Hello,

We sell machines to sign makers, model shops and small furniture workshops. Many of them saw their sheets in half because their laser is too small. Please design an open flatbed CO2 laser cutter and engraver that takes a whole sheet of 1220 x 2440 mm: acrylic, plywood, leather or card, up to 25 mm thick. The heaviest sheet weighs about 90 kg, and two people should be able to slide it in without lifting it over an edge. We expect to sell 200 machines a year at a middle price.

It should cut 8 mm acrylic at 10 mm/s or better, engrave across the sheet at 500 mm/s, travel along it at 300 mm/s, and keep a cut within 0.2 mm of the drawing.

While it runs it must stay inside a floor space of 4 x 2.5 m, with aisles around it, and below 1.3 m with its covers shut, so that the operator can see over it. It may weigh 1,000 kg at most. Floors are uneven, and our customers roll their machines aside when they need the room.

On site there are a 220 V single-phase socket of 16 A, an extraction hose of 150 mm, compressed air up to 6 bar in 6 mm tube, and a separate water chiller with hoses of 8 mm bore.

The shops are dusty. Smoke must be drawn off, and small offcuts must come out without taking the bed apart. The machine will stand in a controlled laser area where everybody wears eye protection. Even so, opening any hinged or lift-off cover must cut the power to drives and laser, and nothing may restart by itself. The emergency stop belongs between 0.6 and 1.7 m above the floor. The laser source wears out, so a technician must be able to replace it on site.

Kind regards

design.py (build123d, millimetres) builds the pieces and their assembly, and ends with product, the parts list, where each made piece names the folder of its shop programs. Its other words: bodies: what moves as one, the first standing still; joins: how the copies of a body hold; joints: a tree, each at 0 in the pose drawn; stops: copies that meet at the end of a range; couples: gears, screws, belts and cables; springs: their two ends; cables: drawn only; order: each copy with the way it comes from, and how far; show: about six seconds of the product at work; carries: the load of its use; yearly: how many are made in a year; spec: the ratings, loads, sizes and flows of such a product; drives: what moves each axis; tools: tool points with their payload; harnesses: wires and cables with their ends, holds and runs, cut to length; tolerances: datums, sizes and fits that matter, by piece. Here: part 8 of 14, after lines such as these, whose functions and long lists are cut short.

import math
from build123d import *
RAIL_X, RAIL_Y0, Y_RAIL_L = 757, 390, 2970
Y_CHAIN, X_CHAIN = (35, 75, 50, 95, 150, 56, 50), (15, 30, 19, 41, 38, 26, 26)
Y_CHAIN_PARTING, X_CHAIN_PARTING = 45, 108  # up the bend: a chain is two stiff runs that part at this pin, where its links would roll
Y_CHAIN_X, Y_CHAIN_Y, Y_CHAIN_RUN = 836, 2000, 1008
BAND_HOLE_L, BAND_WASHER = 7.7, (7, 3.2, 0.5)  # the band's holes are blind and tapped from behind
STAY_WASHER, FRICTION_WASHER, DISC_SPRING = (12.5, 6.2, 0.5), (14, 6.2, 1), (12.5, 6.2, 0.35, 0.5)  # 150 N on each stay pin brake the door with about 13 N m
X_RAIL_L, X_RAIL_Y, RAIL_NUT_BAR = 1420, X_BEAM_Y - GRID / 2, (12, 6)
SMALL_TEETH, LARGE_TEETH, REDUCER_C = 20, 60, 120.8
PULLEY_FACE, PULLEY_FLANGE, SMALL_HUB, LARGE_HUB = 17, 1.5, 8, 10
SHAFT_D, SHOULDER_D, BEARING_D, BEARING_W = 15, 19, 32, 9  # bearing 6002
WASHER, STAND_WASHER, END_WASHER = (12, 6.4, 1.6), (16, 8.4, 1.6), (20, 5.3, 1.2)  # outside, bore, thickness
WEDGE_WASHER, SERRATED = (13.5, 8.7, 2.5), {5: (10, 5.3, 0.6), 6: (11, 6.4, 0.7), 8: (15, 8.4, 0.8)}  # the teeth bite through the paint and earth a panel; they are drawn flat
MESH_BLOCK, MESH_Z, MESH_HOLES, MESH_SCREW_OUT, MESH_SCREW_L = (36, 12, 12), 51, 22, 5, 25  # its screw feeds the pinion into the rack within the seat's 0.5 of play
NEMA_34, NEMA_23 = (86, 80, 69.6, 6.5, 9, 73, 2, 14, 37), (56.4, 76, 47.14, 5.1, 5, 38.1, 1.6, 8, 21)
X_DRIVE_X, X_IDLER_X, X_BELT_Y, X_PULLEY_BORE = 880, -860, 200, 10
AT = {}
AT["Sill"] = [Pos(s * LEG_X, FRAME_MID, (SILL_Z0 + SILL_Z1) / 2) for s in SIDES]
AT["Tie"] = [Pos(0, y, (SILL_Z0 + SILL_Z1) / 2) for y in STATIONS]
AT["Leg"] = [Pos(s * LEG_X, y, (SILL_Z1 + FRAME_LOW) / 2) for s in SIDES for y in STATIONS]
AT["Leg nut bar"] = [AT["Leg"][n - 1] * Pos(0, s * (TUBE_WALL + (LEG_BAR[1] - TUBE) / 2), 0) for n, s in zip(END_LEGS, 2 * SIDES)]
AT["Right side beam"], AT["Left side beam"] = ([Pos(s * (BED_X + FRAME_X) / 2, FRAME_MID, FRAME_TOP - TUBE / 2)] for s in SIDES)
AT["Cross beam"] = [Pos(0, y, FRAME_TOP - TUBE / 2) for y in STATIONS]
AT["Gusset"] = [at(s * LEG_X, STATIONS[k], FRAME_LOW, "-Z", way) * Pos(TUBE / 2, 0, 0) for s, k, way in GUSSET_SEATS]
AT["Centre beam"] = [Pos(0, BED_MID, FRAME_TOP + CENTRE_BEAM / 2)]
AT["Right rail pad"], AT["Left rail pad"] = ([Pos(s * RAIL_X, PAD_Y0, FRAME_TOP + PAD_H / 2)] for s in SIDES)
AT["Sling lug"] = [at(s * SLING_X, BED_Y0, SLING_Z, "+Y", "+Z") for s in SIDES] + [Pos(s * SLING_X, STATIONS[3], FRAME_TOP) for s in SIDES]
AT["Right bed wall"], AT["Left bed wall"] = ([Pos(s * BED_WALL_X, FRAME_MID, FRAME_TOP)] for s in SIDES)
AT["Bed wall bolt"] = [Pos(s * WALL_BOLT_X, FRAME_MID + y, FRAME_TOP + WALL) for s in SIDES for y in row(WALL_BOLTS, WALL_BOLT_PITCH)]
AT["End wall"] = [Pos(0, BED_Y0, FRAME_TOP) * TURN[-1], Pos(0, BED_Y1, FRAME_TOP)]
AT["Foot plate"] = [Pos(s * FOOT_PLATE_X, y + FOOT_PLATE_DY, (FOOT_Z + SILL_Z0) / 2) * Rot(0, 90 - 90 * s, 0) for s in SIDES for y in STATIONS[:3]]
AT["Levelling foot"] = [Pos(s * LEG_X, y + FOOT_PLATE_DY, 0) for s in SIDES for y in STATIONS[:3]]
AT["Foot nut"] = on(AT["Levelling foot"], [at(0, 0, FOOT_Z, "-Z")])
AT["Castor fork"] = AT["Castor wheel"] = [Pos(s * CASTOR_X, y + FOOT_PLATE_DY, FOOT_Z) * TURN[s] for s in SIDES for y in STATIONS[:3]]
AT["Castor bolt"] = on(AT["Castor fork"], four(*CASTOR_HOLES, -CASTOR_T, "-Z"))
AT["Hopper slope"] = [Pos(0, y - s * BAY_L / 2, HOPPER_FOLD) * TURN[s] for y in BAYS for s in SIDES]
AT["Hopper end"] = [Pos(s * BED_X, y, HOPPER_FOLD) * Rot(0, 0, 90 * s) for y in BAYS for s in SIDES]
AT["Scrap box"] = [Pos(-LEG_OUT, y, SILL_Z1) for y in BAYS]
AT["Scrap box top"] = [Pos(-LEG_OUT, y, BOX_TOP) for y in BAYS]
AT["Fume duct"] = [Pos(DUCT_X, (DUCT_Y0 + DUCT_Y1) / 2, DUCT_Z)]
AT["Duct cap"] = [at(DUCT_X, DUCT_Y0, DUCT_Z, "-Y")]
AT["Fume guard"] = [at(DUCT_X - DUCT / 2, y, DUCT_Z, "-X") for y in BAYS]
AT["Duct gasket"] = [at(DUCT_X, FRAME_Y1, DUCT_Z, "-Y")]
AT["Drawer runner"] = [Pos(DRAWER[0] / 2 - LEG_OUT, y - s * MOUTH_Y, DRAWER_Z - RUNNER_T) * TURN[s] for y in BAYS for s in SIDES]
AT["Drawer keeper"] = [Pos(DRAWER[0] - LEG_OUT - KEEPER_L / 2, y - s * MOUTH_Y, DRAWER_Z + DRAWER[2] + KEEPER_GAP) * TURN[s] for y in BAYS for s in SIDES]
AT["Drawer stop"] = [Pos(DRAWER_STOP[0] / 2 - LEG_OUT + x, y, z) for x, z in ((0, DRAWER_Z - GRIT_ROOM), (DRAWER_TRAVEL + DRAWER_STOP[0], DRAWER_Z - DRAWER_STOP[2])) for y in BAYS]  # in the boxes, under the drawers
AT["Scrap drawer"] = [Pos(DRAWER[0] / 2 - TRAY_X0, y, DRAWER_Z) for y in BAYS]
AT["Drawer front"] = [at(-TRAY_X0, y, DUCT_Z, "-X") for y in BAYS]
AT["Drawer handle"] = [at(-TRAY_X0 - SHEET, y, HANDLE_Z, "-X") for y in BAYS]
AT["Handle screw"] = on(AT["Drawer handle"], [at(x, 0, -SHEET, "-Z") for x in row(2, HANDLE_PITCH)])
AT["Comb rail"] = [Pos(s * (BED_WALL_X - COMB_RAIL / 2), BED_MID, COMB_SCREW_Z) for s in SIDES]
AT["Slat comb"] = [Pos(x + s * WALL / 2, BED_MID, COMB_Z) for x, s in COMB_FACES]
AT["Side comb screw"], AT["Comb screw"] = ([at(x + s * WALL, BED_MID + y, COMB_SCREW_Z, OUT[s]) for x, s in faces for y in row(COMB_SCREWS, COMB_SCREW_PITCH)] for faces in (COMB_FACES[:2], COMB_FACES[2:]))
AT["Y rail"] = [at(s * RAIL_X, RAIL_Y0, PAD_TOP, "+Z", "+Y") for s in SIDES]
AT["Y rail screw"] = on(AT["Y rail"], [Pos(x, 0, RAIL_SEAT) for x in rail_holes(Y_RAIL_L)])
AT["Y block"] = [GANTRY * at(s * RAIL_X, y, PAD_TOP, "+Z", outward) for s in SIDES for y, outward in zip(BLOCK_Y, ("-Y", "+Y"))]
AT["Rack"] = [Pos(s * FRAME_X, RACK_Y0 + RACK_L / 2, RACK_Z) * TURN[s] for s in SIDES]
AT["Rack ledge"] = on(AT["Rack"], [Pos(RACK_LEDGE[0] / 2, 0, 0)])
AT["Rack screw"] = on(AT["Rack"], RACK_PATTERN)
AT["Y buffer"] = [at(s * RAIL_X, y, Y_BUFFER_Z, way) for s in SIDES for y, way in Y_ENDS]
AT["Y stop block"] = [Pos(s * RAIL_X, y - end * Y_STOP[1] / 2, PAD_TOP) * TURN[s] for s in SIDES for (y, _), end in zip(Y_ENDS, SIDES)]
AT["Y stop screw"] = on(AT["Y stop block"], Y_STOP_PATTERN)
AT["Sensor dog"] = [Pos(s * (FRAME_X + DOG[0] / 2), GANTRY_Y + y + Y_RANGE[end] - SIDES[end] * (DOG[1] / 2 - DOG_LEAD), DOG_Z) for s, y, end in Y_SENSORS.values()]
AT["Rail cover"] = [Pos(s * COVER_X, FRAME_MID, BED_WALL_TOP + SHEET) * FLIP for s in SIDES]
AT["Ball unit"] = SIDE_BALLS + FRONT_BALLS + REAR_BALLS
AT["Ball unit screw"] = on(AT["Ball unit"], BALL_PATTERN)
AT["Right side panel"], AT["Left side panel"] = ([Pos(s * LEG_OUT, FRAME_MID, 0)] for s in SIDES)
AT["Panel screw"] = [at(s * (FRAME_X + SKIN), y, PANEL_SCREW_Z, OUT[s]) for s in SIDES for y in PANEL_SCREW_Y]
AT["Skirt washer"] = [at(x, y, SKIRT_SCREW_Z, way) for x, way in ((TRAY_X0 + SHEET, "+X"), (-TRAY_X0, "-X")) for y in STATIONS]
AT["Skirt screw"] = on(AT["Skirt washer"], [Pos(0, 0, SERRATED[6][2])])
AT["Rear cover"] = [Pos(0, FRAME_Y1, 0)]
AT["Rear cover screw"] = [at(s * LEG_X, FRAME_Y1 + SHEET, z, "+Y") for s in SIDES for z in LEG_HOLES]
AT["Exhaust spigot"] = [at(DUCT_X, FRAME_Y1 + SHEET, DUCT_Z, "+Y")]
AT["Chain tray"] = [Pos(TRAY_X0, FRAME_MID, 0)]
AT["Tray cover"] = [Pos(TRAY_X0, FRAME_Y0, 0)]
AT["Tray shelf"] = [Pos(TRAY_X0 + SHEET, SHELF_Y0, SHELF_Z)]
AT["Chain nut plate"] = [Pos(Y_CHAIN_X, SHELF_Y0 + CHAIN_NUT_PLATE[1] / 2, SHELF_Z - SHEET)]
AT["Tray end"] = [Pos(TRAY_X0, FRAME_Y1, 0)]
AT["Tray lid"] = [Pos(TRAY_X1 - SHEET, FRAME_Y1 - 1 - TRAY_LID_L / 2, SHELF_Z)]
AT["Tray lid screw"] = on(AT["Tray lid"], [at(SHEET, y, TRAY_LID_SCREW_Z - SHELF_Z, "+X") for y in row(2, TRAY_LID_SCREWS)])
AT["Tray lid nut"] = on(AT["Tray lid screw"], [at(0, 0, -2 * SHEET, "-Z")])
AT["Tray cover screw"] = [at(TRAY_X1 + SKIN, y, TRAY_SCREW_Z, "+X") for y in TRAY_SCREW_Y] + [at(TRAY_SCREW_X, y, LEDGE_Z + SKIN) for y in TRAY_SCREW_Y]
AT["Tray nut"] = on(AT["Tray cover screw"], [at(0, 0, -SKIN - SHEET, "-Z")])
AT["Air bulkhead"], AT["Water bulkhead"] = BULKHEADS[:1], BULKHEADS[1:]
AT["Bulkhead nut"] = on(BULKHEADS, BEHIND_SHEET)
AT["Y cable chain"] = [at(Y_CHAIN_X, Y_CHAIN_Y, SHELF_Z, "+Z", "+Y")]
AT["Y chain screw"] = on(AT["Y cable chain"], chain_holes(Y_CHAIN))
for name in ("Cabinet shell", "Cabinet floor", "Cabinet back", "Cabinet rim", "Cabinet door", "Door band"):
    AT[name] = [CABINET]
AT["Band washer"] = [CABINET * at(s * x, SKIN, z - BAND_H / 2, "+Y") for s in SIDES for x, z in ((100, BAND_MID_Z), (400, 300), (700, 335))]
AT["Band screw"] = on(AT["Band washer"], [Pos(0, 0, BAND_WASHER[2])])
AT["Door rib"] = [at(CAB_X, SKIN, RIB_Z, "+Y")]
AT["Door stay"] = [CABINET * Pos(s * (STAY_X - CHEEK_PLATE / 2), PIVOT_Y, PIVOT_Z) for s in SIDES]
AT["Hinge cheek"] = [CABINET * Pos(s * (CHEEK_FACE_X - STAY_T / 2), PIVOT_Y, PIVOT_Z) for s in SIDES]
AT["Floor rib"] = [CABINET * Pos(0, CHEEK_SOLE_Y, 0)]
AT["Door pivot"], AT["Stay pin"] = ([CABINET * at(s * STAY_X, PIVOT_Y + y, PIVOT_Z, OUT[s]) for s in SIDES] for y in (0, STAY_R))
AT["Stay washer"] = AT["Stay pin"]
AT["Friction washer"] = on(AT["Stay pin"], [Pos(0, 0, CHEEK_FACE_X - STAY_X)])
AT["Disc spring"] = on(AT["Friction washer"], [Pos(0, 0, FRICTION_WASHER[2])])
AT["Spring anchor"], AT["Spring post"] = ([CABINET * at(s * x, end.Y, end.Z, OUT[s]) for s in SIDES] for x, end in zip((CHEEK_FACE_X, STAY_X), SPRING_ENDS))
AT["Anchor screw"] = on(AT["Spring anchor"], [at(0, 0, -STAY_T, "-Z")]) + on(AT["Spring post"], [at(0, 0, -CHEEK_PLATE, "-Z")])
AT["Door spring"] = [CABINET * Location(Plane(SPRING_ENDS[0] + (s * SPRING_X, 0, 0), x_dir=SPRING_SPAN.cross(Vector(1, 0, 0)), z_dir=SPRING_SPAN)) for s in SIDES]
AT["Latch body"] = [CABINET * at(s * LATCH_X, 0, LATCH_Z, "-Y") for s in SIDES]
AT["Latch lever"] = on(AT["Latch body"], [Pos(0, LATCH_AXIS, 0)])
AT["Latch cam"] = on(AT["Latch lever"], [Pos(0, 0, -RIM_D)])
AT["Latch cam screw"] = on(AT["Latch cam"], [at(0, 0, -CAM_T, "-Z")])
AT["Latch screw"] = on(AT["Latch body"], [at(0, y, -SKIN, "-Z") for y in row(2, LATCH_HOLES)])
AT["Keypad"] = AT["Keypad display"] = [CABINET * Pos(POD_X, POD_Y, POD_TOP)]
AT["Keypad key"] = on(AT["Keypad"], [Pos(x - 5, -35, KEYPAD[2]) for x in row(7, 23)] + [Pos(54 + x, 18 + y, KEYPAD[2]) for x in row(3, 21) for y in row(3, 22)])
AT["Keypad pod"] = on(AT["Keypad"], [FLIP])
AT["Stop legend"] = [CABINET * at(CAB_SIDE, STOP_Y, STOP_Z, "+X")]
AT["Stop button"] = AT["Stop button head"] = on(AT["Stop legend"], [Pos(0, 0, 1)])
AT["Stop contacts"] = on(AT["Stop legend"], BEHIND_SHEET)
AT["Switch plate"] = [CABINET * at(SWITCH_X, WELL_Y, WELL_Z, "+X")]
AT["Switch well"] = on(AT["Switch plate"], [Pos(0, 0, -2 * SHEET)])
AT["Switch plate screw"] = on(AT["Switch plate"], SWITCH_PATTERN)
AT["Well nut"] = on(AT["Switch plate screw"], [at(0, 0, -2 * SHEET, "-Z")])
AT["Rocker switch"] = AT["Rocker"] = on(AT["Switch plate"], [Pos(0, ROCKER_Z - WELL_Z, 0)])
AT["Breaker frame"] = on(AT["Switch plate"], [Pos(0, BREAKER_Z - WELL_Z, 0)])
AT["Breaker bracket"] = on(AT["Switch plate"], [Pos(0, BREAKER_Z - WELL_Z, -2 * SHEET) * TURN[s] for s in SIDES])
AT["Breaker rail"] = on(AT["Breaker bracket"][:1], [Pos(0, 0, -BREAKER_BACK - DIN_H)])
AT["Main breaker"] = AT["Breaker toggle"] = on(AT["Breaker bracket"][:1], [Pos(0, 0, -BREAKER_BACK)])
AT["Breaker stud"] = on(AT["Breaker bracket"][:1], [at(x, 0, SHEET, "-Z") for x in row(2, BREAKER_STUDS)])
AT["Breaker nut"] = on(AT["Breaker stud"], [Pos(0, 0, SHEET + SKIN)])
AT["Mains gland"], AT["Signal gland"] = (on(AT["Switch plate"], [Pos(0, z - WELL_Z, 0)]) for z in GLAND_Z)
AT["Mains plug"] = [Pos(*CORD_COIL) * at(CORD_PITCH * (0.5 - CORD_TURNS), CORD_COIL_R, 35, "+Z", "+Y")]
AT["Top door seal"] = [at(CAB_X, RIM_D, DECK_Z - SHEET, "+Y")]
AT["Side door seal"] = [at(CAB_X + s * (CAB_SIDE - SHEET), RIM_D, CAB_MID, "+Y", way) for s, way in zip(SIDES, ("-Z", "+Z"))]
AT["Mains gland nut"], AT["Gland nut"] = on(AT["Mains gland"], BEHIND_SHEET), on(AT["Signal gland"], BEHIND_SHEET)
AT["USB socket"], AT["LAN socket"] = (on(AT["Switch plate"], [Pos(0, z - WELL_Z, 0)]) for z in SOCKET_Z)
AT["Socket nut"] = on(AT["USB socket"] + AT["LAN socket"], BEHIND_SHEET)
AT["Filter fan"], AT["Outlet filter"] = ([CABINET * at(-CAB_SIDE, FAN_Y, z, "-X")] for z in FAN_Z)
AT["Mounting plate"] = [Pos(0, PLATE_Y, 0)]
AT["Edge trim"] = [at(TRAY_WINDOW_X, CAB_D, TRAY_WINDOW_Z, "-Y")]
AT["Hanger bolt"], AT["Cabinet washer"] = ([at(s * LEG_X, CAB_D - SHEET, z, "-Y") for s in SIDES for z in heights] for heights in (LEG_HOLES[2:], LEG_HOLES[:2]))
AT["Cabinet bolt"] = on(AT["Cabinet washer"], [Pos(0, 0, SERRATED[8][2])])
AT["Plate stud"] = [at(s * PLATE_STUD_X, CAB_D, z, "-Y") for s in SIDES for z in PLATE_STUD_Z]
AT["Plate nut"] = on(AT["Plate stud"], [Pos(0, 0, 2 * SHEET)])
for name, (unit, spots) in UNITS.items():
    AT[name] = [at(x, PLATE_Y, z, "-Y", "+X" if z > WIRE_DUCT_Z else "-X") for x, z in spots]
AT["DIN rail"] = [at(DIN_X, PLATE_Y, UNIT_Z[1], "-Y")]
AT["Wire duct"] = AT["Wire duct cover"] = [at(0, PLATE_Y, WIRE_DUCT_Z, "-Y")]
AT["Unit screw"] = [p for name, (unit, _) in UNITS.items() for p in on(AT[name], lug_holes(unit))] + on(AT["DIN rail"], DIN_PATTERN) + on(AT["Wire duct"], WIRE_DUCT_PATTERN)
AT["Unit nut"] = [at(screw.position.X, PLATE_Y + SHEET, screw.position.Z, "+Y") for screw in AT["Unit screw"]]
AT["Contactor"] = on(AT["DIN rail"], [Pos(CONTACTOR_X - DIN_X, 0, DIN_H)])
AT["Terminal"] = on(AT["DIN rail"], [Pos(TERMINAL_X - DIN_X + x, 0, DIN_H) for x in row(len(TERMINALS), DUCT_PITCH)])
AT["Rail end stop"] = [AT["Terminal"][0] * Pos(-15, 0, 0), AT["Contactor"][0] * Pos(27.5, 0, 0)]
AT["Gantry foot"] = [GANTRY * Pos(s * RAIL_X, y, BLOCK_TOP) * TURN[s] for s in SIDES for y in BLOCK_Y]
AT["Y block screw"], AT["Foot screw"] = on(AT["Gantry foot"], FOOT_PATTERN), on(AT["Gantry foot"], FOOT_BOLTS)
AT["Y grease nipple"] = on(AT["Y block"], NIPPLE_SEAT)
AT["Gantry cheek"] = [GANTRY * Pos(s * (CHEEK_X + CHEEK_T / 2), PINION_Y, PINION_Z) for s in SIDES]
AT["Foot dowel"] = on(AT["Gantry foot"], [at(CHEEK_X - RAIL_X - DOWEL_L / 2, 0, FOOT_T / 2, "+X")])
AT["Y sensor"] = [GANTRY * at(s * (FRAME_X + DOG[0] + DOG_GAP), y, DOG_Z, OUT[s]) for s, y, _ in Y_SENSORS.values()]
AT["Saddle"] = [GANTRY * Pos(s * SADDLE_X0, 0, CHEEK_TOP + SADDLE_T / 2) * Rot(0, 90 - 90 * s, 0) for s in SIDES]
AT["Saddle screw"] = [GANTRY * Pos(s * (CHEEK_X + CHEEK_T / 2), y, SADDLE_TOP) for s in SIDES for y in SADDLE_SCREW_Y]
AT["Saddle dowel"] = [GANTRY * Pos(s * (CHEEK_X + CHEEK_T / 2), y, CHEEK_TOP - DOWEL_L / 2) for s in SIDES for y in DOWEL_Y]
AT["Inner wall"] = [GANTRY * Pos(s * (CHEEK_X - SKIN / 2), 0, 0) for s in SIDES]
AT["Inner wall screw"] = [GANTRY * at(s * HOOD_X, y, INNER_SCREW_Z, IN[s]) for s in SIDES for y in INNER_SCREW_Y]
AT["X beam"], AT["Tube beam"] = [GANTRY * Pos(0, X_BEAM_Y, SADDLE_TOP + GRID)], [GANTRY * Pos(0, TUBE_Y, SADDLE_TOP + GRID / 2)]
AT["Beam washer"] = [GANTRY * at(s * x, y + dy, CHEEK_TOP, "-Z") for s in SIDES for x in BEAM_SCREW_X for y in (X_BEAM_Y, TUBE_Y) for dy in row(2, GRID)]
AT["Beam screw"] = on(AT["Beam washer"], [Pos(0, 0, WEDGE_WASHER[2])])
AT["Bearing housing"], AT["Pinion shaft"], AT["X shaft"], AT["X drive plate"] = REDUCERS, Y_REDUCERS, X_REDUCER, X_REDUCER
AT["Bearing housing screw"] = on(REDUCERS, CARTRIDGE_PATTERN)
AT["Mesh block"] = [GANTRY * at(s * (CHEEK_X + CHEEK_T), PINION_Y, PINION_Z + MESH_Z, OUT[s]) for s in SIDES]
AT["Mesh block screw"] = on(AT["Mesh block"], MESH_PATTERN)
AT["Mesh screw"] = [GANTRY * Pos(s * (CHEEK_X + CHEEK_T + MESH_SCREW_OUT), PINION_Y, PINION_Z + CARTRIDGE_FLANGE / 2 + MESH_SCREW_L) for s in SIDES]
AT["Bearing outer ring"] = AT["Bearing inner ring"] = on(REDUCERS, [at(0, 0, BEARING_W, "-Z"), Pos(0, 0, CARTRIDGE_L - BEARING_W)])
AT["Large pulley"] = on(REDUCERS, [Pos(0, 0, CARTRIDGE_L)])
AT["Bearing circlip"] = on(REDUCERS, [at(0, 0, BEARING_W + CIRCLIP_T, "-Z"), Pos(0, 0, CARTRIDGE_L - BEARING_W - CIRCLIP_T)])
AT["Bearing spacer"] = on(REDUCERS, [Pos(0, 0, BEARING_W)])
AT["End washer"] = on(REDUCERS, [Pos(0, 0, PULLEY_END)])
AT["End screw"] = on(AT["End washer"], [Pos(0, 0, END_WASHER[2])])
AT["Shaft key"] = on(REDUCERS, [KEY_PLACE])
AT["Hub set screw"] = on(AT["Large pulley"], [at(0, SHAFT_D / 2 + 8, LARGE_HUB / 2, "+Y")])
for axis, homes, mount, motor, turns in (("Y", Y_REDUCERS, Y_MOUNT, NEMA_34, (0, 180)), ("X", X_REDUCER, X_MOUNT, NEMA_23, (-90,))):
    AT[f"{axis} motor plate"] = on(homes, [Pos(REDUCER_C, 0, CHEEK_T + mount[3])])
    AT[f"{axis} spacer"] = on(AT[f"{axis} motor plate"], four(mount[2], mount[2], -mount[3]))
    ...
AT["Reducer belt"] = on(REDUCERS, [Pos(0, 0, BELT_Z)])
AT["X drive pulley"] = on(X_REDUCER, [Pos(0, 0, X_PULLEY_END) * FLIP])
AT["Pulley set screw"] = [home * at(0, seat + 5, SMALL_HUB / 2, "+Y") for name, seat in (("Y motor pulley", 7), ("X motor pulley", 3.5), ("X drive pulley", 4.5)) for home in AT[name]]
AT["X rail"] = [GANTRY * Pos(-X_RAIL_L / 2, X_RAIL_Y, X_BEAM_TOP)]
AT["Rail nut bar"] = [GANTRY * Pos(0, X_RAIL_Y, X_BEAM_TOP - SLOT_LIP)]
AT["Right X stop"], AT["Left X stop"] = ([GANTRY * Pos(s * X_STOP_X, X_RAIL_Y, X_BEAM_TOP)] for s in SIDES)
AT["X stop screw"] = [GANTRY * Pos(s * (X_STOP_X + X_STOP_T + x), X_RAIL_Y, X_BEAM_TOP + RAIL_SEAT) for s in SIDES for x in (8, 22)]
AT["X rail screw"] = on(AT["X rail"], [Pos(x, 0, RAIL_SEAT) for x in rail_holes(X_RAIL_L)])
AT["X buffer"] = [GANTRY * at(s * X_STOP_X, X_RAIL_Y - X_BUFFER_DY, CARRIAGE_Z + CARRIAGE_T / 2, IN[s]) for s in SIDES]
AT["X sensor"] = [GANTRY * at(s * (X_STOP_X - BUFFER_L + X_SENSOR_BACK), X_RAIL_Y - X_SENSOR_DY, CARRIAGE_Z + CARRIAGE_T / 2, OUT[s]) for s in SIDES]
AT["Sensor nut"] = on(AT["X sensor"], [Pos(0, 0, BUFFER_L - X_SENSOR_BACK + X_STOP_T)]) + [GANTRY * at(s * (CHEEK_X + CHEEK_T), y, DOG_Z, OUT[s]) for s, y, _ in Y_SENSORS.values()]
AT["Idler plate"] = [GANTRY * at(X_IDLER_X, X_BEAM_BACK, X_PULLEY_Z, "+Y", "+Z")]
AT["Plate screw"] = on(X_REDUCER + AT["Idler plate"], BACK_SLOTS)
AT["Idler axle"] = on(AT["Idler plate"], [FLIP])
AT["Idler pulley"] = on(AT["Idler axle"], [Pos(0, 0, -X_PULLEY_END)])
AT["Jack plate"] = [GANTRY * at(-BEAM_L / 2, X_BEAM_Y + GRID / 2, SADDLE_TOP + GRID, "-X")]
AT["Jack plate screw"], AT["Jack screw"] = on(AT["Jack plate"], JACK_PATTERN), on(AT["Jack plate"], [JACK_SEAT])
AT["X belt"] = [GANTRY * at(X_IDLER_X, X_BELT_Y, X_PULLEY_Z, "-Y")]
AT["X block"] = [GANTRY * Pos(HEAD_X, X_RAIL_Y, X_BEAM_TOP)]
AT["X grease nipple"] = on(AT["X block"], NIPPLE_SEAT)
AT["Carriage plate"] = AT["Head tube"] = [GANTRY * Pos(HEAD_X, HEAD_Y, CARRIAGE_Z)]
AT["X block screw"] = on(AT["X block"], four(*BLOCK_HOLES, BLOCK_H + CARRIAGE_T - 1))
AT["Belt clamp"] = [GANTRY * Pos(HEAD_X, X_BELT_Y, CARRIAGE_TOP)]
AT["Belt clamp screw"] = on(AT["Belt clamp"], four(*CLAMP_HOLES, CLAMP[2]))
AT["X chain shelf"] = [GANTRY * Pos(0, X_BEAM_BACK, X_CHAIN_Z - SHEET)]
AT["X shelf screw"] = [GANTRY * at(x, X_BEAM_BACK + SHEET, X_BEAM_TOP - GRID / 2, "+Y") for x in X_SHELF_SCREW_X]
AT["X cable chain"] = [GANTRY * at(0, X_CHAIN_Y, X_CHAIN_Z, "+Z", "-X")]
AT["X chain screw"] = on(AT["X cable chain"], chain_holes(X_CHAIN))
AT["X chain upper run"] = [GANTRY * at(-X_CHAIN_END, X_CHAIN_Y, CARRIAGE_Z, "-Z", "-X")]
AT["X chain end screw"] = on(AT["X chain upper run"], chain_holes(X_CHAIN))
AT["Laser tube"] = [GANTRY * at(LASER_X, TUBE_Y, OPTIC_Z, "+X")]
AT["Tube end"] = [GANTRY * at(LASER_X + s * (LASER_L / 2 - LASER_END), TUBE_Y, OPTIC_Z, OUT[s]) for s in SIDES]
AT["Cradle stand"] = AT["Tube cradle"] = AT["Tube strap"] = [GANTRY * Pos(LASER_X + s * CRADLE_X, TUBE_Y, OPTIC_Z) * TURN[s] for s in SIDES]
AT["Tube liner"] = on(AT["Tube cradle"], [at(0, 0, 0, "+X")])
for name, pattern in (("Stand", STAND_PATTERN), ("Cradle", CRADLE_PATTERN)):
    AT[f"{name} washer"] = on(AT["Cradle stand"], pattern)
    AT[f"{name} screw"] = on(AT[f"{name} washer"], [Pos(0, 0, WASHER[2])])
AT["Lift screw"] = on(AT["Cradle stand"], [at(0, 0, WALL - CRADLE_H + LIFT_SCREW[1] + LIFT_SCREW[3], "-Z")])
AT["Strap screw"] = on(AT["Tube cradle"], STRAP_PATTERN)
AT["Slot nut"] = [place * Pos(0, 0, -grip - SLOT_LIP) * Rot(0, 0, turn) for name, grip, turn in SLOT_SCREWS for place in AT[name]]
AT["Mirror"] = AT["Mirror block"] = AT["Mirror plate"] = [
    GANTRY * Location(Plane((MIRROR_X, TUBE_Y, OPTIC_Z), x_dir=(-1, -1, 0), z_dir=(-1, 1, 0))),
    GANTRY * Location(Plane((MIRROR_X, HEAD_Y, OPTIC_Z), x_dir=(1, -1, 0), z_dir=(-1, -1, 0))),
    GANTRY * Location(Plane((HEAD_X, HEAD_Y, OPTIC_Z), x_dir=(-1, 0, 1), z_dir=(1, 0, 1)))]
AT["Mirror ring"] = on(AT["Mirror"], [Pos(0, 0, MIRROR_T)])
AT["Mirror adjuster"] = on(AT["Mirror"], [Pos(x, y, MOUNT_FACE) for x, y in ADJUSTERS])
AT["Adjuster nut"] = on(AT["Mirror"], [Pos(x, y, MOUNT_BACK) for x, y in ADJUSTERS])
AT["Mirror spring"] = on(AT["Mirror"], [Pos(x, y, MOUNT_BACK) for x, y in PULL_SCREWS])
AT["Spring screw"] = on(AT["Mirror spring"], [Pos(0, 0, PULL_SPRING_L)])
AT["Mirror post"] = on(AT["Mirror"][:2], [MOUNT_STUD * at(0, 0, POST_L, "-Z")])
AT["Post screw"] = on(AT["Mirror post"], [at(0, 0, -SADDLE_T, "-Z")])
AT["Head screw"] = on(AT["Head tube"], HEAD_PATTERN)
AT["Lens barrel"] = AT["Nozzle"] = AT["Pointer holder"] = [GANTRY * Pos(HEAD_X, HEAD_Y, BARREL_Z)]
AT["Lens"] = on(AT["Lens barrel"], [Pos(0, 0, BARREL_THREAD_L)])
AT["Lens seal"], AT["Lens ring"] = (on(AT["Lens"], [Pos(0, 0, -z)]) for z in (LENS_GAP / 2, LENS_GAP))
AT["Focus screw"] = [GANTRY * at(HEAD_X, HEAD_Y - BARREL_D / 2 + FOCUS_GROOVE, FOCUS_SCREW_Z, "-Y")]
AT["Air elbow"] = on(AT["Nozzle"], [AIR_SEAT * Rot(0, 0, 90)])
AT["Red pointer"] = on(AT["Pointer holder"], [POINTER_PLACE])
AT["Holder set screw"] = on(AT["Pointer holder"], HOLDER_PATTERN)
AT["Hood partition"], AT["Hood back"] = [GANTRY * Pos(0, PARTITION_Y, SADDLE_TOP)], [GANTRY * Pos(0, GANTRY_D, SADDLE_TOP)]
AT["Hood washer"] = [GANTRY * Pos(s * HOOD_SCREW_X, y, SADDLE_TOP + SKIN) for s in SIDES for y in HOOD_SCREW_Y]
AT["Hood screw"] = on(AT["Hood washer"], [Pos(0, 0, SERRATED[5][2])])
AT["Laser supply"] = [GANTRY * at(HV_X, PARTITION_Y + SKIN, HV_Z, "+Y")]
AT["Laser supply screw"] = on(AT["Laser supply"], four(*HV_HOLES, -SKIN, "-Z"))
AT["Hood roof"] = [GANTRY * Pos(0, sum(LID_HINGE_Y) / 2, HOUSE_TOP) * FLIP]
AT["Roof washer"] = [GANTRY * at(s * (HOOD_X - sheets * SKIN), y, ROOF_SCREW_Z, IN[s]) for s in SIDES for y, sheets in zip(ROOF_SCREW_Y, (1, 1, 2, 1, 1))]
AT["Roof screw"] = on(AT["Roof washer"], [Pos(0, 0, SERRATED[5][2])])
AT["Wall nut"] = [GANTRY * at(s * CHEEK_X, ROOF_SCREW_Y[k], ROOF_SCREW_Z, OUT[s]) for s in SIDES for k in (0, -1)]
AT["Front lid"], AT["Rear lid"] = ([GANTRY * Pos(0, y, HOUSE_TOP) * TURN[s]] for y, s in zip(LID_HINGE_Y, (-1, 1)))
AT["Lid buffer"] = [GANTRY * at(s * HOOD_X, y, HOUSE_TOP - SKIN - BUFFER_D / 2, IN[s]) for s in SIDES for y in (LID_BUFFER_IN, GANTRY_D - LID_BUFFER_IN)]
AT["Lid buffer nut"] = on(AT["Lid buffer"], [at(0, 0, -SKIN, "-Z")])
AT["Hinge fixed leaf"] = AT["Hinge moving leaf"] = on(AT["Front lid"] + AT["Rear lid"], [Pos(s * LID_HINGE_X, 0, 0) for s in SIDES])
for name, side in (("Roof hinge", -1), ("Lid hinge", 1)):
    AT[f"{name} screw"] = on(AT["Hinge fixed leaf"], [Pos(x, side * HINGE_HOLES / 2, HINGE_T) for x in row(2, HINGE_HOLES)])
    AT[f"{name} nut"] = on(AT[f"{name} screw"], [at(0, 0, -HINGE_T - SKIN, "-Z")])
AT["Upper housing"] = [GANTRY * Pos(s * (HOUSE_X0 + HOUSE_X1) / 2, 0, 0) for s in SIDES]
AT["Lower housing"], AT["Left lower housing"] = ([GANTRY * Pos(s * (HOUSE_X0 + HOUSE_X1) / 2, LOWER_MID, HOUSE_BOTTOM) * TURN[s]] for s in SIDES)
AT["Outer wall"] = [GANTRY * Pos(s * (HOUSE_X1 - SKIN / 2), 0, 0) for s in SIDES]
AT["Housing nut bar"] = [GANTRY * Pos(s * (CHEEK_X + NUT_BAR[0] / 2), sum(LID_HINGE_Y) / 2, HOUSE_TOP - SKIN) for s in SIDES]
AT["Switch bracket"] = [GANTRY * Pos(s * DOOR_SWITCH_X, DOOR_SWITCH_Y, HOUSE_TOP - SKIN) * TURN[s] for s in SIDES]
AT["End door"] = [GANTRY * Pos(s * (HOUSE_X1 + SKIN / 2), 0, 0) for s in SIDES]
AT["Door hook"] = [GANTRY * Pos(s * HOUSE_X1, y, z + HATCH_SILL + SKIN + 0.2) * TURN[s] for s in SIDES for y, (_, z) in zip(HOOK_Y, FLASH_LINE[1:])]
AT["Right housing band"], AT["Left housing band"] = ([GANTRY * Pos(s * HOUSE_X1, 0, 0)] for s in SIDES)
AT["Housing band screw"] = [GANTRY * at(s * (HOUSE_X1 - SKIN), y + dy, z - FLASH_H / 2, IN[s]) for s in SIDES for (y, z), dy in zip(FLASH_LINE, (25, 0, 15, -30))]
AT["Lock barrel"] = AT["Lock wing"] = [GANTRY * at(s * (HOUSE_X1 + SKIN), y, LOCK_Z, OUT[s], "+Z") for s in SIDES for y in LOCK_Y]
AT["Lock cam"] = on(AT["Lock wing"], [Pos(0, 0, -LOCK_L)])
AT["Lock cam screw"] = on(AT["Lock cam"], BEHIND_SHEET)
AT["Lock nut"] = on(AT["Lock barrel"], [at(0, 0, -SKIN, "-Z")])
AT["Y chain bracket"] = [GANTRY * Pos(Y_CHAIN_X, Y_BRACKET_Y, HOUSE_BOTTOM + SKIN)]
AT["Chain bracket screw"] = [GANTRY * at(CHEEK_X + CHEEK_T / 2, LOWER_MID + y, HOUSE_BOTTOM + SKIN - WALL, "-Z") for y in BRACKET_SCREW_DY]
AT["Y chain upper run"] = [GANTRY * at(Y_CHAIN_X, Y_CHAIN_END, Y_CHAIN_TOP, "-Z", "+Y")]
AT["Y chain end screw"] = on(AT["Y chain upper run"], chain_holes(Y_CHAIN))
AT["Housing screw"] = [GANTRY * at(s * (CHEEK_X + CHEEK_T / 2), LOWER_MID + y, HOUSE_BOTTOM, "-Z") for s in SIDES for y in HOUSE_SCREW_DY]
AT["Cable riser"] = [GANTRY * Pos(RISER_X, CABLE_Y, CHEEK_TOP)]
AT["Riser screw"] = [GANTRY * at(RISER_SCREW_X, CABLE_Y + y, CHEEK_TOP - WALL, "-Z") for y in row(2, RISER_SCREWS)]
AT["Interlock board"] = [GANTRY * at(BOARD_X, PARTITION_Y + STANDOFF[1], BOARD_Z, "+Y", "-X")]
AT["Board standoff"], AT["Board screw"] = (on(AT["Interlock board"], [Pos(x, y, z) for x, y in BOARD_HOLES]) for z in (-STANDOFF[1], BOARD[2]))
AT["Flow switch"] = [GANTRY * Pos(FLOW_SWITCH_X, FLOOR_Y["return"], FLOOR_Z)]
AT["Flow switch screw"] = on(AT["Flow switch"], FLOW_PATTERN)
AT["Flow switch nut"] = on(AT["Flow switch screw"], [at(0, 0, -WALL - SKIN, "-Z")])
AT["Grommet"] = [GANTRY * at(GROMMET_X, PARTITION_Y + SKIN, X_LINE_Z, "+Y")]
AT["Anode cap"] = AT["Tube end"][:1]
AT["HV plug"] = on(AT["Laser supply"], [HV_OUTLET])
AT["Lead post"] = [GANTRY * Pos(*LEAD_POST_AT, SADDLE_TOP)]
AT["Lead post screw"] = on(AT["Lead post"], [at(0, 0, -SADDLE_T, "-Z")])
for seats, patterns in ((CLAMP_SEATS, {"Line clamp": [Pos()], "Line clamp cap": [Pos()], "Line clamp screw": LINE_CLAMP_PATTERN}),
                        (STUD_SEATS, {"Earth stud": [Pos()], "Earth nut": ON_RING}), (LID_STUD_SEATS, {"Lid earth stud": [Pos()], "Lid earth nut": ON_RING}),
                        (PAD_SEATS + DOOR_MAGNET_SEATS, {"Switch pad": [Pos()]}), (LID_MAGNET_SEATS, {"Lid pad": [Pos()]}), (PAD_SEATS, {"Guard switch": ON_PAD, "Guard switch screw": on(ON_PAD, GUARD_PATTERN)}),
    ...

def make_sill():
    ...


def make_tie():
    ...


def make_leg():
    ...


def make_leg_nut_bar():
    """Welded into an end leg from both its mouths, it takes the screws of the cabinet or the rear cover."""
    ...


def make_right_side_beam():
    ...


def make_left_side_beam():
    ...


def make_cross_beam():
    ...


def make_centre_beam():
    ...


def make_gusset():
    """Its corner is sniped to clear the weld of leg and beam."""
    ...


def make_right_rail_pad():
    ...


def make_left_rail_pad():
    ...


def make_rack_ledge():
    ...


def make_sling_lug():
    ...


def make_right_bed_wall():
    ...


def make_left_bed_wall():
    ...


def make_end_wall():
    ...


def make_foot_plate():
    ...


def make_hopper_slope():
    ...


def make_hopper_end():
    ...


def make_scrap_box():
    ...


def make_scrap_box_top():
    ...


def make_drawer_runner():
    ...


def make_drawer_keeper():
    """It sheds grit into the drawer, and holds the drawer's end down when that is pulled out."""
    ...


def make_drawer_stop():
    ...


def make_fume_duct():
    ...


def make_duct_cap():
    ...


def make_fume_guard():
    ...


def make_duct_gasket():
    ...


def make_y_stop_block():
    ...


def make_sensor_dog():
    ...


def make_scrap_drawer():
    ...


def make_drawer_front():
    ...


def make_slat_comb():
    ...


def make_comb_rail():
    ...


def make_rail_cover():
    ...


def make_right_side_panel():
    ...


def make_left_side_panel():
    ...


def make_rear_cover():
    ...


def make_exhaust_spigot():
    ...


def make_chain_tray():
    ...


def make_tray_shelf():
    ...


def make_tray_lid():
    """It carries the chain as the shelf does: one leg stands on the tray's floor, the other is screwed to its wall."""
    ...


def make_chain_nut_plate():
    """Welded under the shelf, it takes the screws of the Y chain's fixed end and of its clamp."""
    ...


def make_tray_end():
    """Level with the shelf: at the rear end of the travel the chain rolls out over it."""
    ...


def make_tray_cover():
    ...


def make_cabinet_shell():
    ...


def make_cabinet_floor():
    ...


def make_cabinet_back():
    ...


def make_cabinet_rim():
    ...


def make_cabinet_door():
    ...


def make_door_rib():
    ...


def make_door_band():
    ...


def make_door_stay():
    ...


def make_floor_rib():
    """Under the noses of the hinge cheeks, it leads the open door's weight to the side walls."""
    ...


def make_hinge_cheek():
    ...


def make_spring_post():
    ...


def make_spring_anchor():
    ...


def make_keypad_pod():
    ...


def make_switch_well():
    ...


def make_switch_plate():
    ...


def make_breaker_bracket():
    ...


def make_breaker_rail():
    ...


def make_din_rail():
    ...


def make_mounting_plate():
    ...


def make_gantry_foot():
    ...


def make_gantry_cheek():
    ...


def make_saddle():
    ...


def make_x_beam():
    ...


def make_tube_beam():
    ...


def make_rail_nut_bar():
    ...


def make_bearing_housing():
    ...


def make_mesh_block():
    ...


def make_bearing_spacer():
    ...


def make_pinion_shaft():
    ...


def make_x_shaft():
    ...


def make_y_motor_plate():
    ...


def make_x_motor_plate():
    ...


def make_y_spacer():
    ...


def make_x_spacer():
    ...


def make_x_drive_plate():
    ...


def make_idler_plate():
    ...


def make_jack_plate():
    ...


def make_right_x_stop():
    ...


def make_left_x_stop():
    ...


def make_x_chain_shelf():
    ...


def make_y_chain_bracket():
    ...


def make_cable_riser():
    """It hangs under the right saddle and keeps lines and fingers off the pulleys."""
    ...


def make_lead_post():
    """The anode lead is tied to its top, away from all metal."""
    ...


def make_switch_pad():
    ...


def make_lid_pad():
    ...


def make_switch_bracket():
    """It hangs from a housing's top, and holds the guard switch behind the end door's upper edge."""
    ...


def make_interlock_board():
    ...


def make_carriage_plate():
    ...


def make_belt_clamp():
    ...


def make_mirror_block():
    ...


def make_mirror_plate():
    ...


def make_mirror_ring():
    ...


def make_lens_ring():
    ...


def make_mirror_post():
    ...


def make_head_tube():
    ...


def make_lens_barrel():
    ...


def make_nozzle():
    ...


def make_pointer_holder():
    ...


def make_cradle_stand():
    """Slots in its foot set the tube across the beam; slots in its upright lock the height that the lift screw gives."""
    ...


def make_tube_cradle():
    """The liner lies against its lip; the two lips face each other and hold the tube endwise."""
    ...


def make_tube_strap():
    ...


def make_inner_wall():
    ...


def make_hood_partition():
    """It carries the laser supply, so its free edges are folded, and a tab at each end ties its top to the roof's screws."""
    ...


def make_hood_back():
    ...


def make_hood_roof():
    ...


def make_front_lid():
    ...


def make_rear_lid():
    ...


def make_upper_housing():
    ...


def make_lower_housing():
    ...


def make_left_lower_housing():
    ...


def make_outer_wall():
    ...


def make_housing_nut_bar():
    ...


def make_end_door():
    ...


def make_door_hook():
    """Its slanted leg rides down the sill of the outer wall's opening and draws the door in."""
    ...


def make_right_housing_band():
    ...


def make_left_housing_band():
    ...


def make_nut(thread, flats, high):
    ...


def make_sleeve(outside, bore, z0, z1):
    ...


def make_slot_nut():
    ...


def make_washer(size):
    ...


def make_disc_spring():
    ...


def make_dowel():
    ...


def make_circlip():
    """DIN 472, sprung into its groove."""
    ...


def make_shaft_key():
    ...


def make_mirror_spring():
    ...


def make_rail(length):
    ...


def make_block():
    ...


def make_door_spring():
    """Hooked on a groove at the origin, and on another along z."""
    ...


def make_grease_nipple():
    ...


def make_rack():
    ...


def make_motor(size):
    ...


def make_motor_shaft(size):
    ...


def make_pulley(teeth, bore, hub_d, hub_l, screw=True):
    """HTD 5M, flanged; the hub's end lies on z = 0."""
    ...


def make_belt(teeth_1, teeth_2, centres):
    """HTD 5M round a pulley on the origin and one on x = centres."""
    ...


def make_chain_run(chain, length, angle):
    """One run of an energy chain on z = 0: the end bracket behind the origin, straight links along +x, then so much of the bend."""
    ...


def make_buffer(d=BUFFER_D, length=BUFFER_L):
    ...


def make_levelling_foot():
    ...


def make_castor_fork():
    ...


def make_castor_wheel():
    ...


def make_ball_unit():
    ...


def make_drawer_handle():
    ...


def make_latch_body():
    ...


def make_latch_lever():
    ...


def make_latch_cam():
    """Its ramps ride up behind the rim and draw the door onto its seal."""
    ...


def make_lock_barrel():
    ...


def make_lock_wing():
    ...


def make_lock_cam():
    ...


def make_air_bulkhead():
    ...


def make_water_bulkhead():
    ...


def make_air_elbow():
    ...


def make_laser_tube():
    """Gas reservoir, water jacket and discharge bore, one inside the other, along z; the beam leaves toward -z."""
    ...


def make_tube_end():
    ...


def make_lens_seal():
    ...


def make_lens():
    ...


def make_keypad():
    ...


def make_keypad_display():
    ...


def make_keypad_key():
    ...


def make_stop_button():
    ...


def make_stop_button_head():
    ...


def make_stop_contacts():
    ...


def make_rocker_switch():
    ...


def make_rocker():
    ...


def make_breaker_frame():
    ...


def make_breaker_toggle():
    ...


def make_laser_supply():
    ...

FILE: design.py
# ================================================================ Assembly
# Screws on the gantry, in shafts, pulleys and cams, and the door's pivots, pins and posts go in with medium thread locker, which is not listed as a join
SCREWS = {
    "Castor bolt": "ISO4017 M8x16", "Handle screw": "ISO7380 M5x10", "Comb screw": "ISO7380 M4x8", "Y rail screw": "ISO4762 M5x20", "Rack screw": "ISO4762 M6x25",
    "Ball unit screw": "ISO7380 M4x8", "Panel screw": "ISO7380 M5x10", "Skirt screw": "ISO7380 M6x12", "Rear cover screw": "ISO7380 M8x16", "Tray cover screw": "ISO7380 M4x8",
    "Y chain screw": "ISO7380 M5x16", "Band screw": "ISO7380 M3x8", "Latch screw": "ISO7380 M4x6", "Switch plate screw": "ISO7380 M4x8", "Cabinet bolt": "ISO4017 M8x16",
    "Unit screw": "ISO7380 M4x8", "Y block screw": "ISO4762 M5x12", "Foot screw": "ISO4762 M8x30", "Saddle screw": "ISO4762 M8x30", "Inner wall screw": "ISO7380 M5x12",
    "Beam screw": "ISO4762 M8x30", "Bearing housing screw": "ISO4017 M5x20", "Hub set screw": "ISO4026 M4x8", "Pulley set screw": "ISO4026 M4x5", "Y spacer screw": "ISO4762 M6x90",
    "X spacer screw": "ISO4762 M6x80", "Y motor screw": "ISO4762 M6x16", "X motor screw": "ISO4762 M5x10", "X rail screw": "ISO4762 M5x20", "X stop screw": "ISO4762 M5x20",
    "Plate screw": "ISO4762 M8x25", "X block screw": "ISO4762 M5x12", "Belt clamp screw": "ISO4762 M4x16", "X shelf screw": "ISO7380 M8x12", "X chain screw": "ISO7380 M4x6",
    "Stand screw": "ISO4762 M8x16", "Cradle screw": "ISO4762 M6x16", "Strap screw": "ISO4762 M5x20", "Spring screw": "ISO4762 M4x35", "Post screw": "ISO4762 M8x30", "Head screw": "ISO4762 M4x20",
    "Holder set screw": "ISO4026 M4x5", "Hood screw": "ISO7380 M5x12", "Laser supply screw": "ISO7380 M5x10", "Roof screw": "ISO7380 M5x10", "Roof hinge screw": "ISO10642 M5x12",
    "Lid hinge screw": "ISO10642 M5x12", "Housing band screw": "ISO7380 M4x10", "Housing screw": "ISO7380 M5x16", "Latch cam screw": "ISO7380 M4x8", "Lock cam screw": "ISO7380 M4x8",
    "End screw": "ISO4762 M5x12", "Jack plate screw": "ISO4762 M8x25", "Jack screw": "ISO4762 M6x50", "Y chain end screw": "ISO7380 M5x12", "X chain end screw": "ISO7380 M4x10",
    "Riser screw": "ISO7380 M5x12", "Line clamp screw": "ISO7380 M5x45", "Guard switch screw": "ISO4762 M3x16", "Flow switch screw": "ISO7380 M4x10", "Board screw": "ISO4762 M3x8",
    "Anchor screw": "ISO4762 M6x12", "Bed wall bolt": "ISO4017 M6x12", "Side comb screw": "ISO7380 M4x30", "Y stop screw": "ISO4762 M8x65", "Tray lid screw": "ISO7380 M4x8", "Hanger bolt": "ISO4017 M8x16",
    "Mesh block screw": "ISO4762 M5x25", "Mesh screw": f"ISO4026 M5x{MESH_SCREW_L}", "Chain bracket screw": "ISO7380 M5x16", "Lead post screw": "ISO4762 M5x30", "Magnet screw": "ISO4762 M3x16",
}


def placed(part, name):
    return [place * part for place in AT[name]]


if __name__ == "__main__":
    assembly = Compound(children=[
        *placed(make_sill(), "Sill"),  # Sill
        *placed(make_tie(), "Tie"),  # Tie

        *placed(make_leg(), "Leg"),  # Leg
        *placed(make_leg_nut_bar(), "Leg nut bar"),  # Leg nut bar
        *placed(make_right_side_beam(), "Right side beam"),  # Right side beam
        *placed(make_left_side_beam(), "Left side beam"),  # Left side beam
        *placed(make_cross_beam(), "Cross beam"),  # Cross beam
        *placed(make_centre_beam(), "Centre beam"),  # Centre beam
        *placed(make_right_rail_pad(), "Right rail pad"),  # Right rail pad
        *placed(make_left_rail_pad(), "Left rail pad"),  # Left rail pad
        *placed(make_sling_lug(), "Sling lug"),  # Sling lug
        *placed(make_gusset(), "Gusset"),  # Gusset
        *placed(make_right_bed_wall(), "Right bed wall"),  # Right bed wall
        *placed(make_left_bed_wall(), "Left bed wall"),  # Left bed wall
        *placed(make_end_wall(), "End wall"),  # End wall
        *placed(make_foot_plate(), "Foot plate"),  # Foot plate
        *placed(make_hopper_slope(), "Hopper slope"),  # Hopper slope
        *placed(make_hopper_end(), "Hopper end"),  # Hopper end
        *placed(make_scrap_box(), "Scrap box"),  # Scrap box
        *placed(make_scrap_box_top(), "Scrap box top"),  # Scrap box top
        *placed(make_fume_duct(), "Fume duct"),  # Fume duct
        *placed(make_duct_cap(), "Duct cap"),  # Duct cap
        *placed(make_fume_guard(), "Fume guard"),  # Fume guard
        *placed(make_y_stop_block(), "Y stop block"),  # Y stop block
        *placed(make_sensor_dog(), "Sensor dog"),  # Sensor dog
        *placed(make_rack_ledge(), "Rack ledge"),  # Rack ledge
        *placed(make_drawer_runner(), "Drawer runner"),  # Drawer runner
        *placed(make_drawer_keeper(), "Drawer keeper"),  # Drawer keeper
        *placed(make_drawer_stop(), "Drawer stop"),  # Drawer stop
        *placed(make_scrap_drawer(), "Scrap drawer"),  # Scrap drawer
        *placed(make_drawer_front(), "Drawer front"),  # Drawer front
        *placed(make_slat_comb(), "Slat comb"),  # Slat comb
        *placed(make_comb_rail(), "Comb rail"),  # Comb rail
        *placed(make_rail_cover(), "Rail cover"),  # Rail cover
        *placed(make_right_side_panel(), "Right side panel"),  # Right side panel
        *placed(make_left_side_panel(), "Left side panel"),  # Left side panel
        *placed(make_rear_cover(), "Rear cover"),  # Rear cover
        *placed(make_exhaust_spigot(), "Exhaust spigot"),  # Exhaust spigot
        *placed(make_duct_gasket(), "Duct gasket"),  # Duct gasket
        *placed(make_chain_tray(), "Chain tray"),  # Chain tray
        *placed(make_tray_shelf(), "Tray shelf"),  # Tray shelf
        *placed(make_chain_nut_plate(), "Chain nut plate"),  # Chain nut plate
        *placed(make_tray_end(), "Tray end"),  # Tray end
        *placed(make_tray_lid(), "Tray lid"),  # Tray lid
        *placed(make_tray_cover(), "Tray cover"),  # Tray cover
        *placed(make_cabinet_shell(), "Cabinet shell"),  # Cabinet shell
        *placed(make_cabinet_floor(), "Cabinet floor"),  # Cabinet floor
        *placed(make_cabinet_back(), "Cabinet back"),  # Cabinet back
        *placed(make_cabinet_rim(), "Cabinet rim"),  # Cabinet rim
        *placed(make_cabinet_door(), "Cabinet door"),  # Cabinet door
        *placed(make_door_rib(), "Door rib"),  # Door rib
        *placed(make_door_band(), "Door band"),  # Door band
        *placed(make_door_stay(), "Door stay"),  # Door stay
        *placed(make_hinge_cheek(), "Hinge cheek"),  # Hinge cheek
        *placed(make_floor_rib(), "Floor rib"),  # Floor rib
        *placed(make_spring_post(), "Spring post"),  # Spring post
        *placed(make_spring_anchor(), "Spring anchor"),  # Spring anchor
        *placed(make_keypad_pod(), "Keypad pod"),  # Keypad pod
        *placed(make_switch_well(), "Switch well"),  # Switch well
        *placed(make_switch_plate(), "Switch plate"),  # Switch plate
        *placed(make_breaker_bracket(), "Breaker bracket"),  # Breaker bracket
        *placed(make_mounting_plate(), "Mounting plate"),  # Mounting plate
        *placed(make_gantry_foot(), "Gantry foot"),  # Gantry foot
        *placed(make_gantry_cheek(), "Gantry cheek"),  # Gantry cheek
        *placed(make_saddle(), "Saddle"),  # Saddle
        *placed(make_x_beam(), "X beam"),  # X beam
        *placed(make_tube_beam(), "Tube beam"),  # Tube beam
        *placed(make_rail_nut_bar(), "Rail nut bar"),  # Rail nut bar
        *placed(make_bearing_housing(), "Bearing housing"),  # Bearing housing
        *placed(make_mesh_block(), "Mesh block"),  # Mesh block
        *placed(make_bearing_spacer(), "Bearing spacer"),  # Bearing spacer
        *placed(make_pinion_shaft(), "Pinion shaft"),  # Pinion shaft
        *placed(make_x_shaft(), "X shaft"),  # X shaft
        *placed(make_y_motor_plate(), "Y motor plate"),  # Y motor plate
        *placed(make_x_motor_plate(), "X motor plate"),  # X motor plate
        *placed(make_y_spacer(), "Y spacer"),  # Y spacer
        *placed(make_x_spacer(), "X spacer"),  # X spacer
        *placed(make_x_drive_plate(), "X drive plate"),  # X drive plate
        *placed(make_idler_plate(), "Idler plate"),  # Idler plate
        *placed(make_jack_plate(), "Jack plate"),  # Jack plate
        *placed(make_right_x_stop(), "Right X stop"),  # Right X stop
        *placed(make_left_x_stop(), "Left X stop"),  # Left X stop
        *placed(make_x_chain_shelf(), "X chain shelf"),  # X chain shelf
        *placed(make_y_chain_bracket(), "Y chain bracket"),  # Y chain bracket
        *placed(make_cable_riser(), "Cable riser"),  # Cable riser
        *placed(make_switch_pad(), "Switch pad"),  # Switch pad
        *placed(make_lid_pad(), "Lid pad"),  # Lid pad
        *placed(make_switch_bracket(), "Switch bracket"),  # Switch bracket
        *placed(make_lead_post(), "Lead post"),  # Lead post
        *placed(make_interlock_board(), "Interlock board"),  # Interlock board
        *placed(make_carriage_plate(), "Carriage plate"),  # Carriage plate
        *placed(make_belt_clamp(), "Belt clamp"),  # Belt clamp
        *placed(make_mirror_block(), "Mirror block"),  # Mirror block
        *placed(make_mirror_plate(), "Mirror plate"),  # Mirror plate
        *placed(make_mirror_ring(), "Mirror ring"),  # Mirror ring
        *placed(make_lens_ring(), "Lens ring"),  # Lens ring
        *placed(make_mirror_post(), "Mirror post"),  # Mirror post
        *placed(make_head_tube(), "Head tube"),  # Head tube
        *placed(make_lens_barrel(), "Lens barrel"),  # Lens barrel
        *placed(make_nozzle(), "Nozzle"),  # Nozzle
        *placed(make_pointer_holder(), "Pointer holder"),  # Pointer holder
        *placed(make_cradle_stand(), "Cradle stand"),  # Cradle stand
        *placed(make_tube_cradle(), "Tube cradle"),  # Tube cradle
        *placed(make_tube_strap(), "Tube strap"),  # Tube strap
        *placed(make_inner_wall(), "Inner wall"),  # Inner wall
        *placed(make_hood_partition(), "Hood partition"),  # Hood partition
        *placed(make_hood_back(), "Hood back"),  # Hood back
        *placed(make_hood_roof(), "Hood roof"),  # Hood roof
        *placed(make_front_lid(), "Front lid"),  # Front lid
        *placed(make_rear_lid(), "Rear lid"),  # Rear lid
        *placed(make_upper_housing(), "Upper housing"),  # Upper housing
        *placed(make_lower_housing(), "Lower housing"),  # Lower housing
        *placed(make_left_lower_housing(), "Left lower housing"),  # Left lower housing
        *placed(make_outer_wall(), "Outer wall"),  # Outer wall
        *placed(make_housing_nut_bar(), "Housing nut bar"),  # Housing nut bar
        *placed(make_end_door(), "End door"),  # End door
        *placed(make_door_hook(), "Door hook"),  # Door hook
        *placed(make_right_housing_band(), "Right housing band"),  # Right housing band
        *placed(make_left_housing_band(), "Left housing band"),  # Left housing band
        *placed(make_rack(), "Rack"),  # Rack
        *placed(make_levelling_foot(), "Levelling foot"),  # Levelling foot
        *placed(make_castor_fork(), "Castor fork"),  # Castor fork
        *placed(make_castor_wheel(), "Castor wheel"),  # Castor wheel
        *placed(make_ball_unit(), "Ball unit"),  # Ball unit
        *placed(make_drawer_handle(), "Drawer handle"),  # Drawer handle
        *placed(make_latch_body(), "Latch body"),  # Latch body
        *placed(make_latch_lever(), "Latch lever"),  # Latch lever
        *placed(make_latch_cam(), "Latch cam"),  # Latch cam
        *placed(make_lock_barrel(), "Lock barrel"),  # Lock barrel
        *placed(make_lock_wing(), "Lock wing"),  # Lock wing
        *placed(make_lock_cam(), "Lock cam"),  # Lock cam
        *placed(make_mirror_spring(), "Mirror spring"),  # Mirror spring
        *placed(make_door_spring(), "Door spring"),  # Door spring
        *placed(make_air_bulkhead(), "Air bulkhead"),  # Air bulkhead
        *placed(make_water_bulkhead(), "Water bulkhead"),  # Water bulkhead
        *placed(make_air_elbow(), "Air elbow"),  # Air elbow
        *placed(make_laser_tube(), "Laser tube"),  # Laser tube
        *placed(make_tube_end(), "Tube end"),  # Tube end
        *placed(make_lens(), "Lens"),  # Lens
        *placed(make_keypad(), "Keypad"),  # Keypad
        *placed(make_keypad_display(), "Keypad display"),  # Keypad display
        *placed(make_keypad_key(), "Keypad key"),  # Keypad key
        *placed(make_stop_button(), "Stop button"),  # Stop button
        *placed(make_stop_button_head(), "Stop button head"),  # Stop button head
        *placed(make_stop_contacts(), "Stop contacts"),  # Stop contacts
        *placed(make_rocker_switch(), "Rocker switch"),  # Rocker switch
        *placed(make_rocker(), "Rocker"),  # Rocker
        *placed(make_breaker_toggle(), "Breaker toggle"),  # Breaker toggle
        *placed(make_breaker_frame(), "Breaker frame"),  # Breaker frame
        *placed(make_breaker_rail(), "Breaker rail"),  # Breaker rail
        *placed(make_din_rail(), "DIN rail"),  # DIN rail
        *placed(make_laser_supply(), "Laser supply"),  # Laser supply
        *placed(make_slot_nut(), "Slot nut"),  # Slot nut
        *placed(make_shaft_key(), "Shaft key"),  # Shaft key
        *placed(make_dowel(), "Saddle dowel"),  # Saddle dowel
        *placed(make_dowel(), "Foot dowel"),  # Foot dowel
        *placed(make_circlip(), "Bearing circlip"),  # Bearing circlip
        *placed(make_washer(END_WASHER), "End washer"),  # End washer
        *placed(make_washer(WASHER), "Y plate washer"),  # Y plate washer
        *placed(make_washer(WASHER), "X plate washer"),  # X plate washer
        *placed(make_washer(WASHER), "Cradle washer"),  # Cradle washer
        *placed(make_washer(STAND_WASHER), "Stand washer"),  # Stand washer
        *placed(make_washer(BAND_WASHER), "Band washer"),  # Band washer
        *placed(make_washer(SERRATED[5]), "Roof washer"),  # Roof washer
        *placed(make_washer(SERRATED[5]), "Hood washer"),  # Hood washer
        *placed(make_washer(SERRATED[6]), "Skirt washer"),  # Skirt washer
        *placed(make_washer(SERRATED[8]), "Cabinet washer"),  # Cabinet washer
        *placed(make_washer(STAY_WASHER), "Stay washer"),  # Stay washer
        *placed(make_washer(FRICTION_WASHER), "Friction washer"),  # Friction washer
        *placed(make_disc_spring(), "Disc spring"),  # Disc spring
        *placed(make_washer(WEDGE_WASHER), "Beam washer"),  # Beam washer
        *placed(make_grease_nipple(), "Y grease nipple"),  # Y grease nipple
        *placed(make_grease_nipple(), "X grease nipple"),  # X grease nipple
        *placed(make_lens_seal(), "Lens seal"),  # Lens seal
        *placed(make_buffer(), "Lid buffer"),  # Lid buffer
        *placed(make_nut(6, 10, 5.2), "Lid buffer nut"),  # Lid buffer nut
        *placed(make_rail(Y_RAIL_L), "Y rail"),  # Y rail
        *placed(make_rail(X_RAIL_L), "X rail"),  # X rail
        *placed(make_block(), "Y block"),  # Y block
        *placed(make_block(), "X block"),  # X block
        *placed(make_motor(NEMA_34), "Y motor"),  # Y motor
        *placed(make_motor_shaft(NEMA_34), "Y motor shaft"),  # Y motor shaft
        *placed(make_motor(NEMA_23), "X motor"),  # X motor
        *placed(make_motor_shaft(NEMA_23), "X motor shaft"),  # X motor shaft
        *placed(make_pulley(LARGE_TEETH, SHAFT_D, 32, LARGE_HUB), "Large pulley"),  # Large pulley
        *placed(make_pulley(SMALL_TEETH, NEMA_34[7], 25, SMALL_HUB), "Y motor pulley"),  # Y motor pulley
        *placed(make_pulley(SMALL_TEETH, NEMA_23[7], 23, SMALL_HUB), "X motor pulley"),  # X motor pulley
        *placed(make_pulley(SMALL_TEETH, X_PULLEY_BORE, 23, SMALL_HUB), "X drive pulley"),  # X drive pulley
        *placed(make_pulley(SMALL_TEETH, X_PULLEY_BORE + 0.02, 23, SMALL_HUB, screw=False), "Idler pulley"),  # Idler pulley
        *placed(make_belt(LARGE_TEETH, SMALL_TEETH, REDUCER_C), "Reducer belt"),  # Reducer belt
        *placed(make_belt(SMALL_TEETH, SMALL_TEETH, X_DRIVE_X - X_IDLER_X), "X belt"),  # X belt
        *placed(make_sleeve(BEARING_D, 20.5, 0, BEARING_W), "Bearing outer ring"),  # Bearing outer ring
        *placed(make_sleeve(20.4, SHAFT_D, 0, BEARING_W), "Bearing inner ring"),  # Bearing inner ring
        *placed(make_chain_run(Y_CHAIN, Y_CHAIN_RUN, Y_CHAIN_PARTING), "Y cable chain"),  # Y cable chain
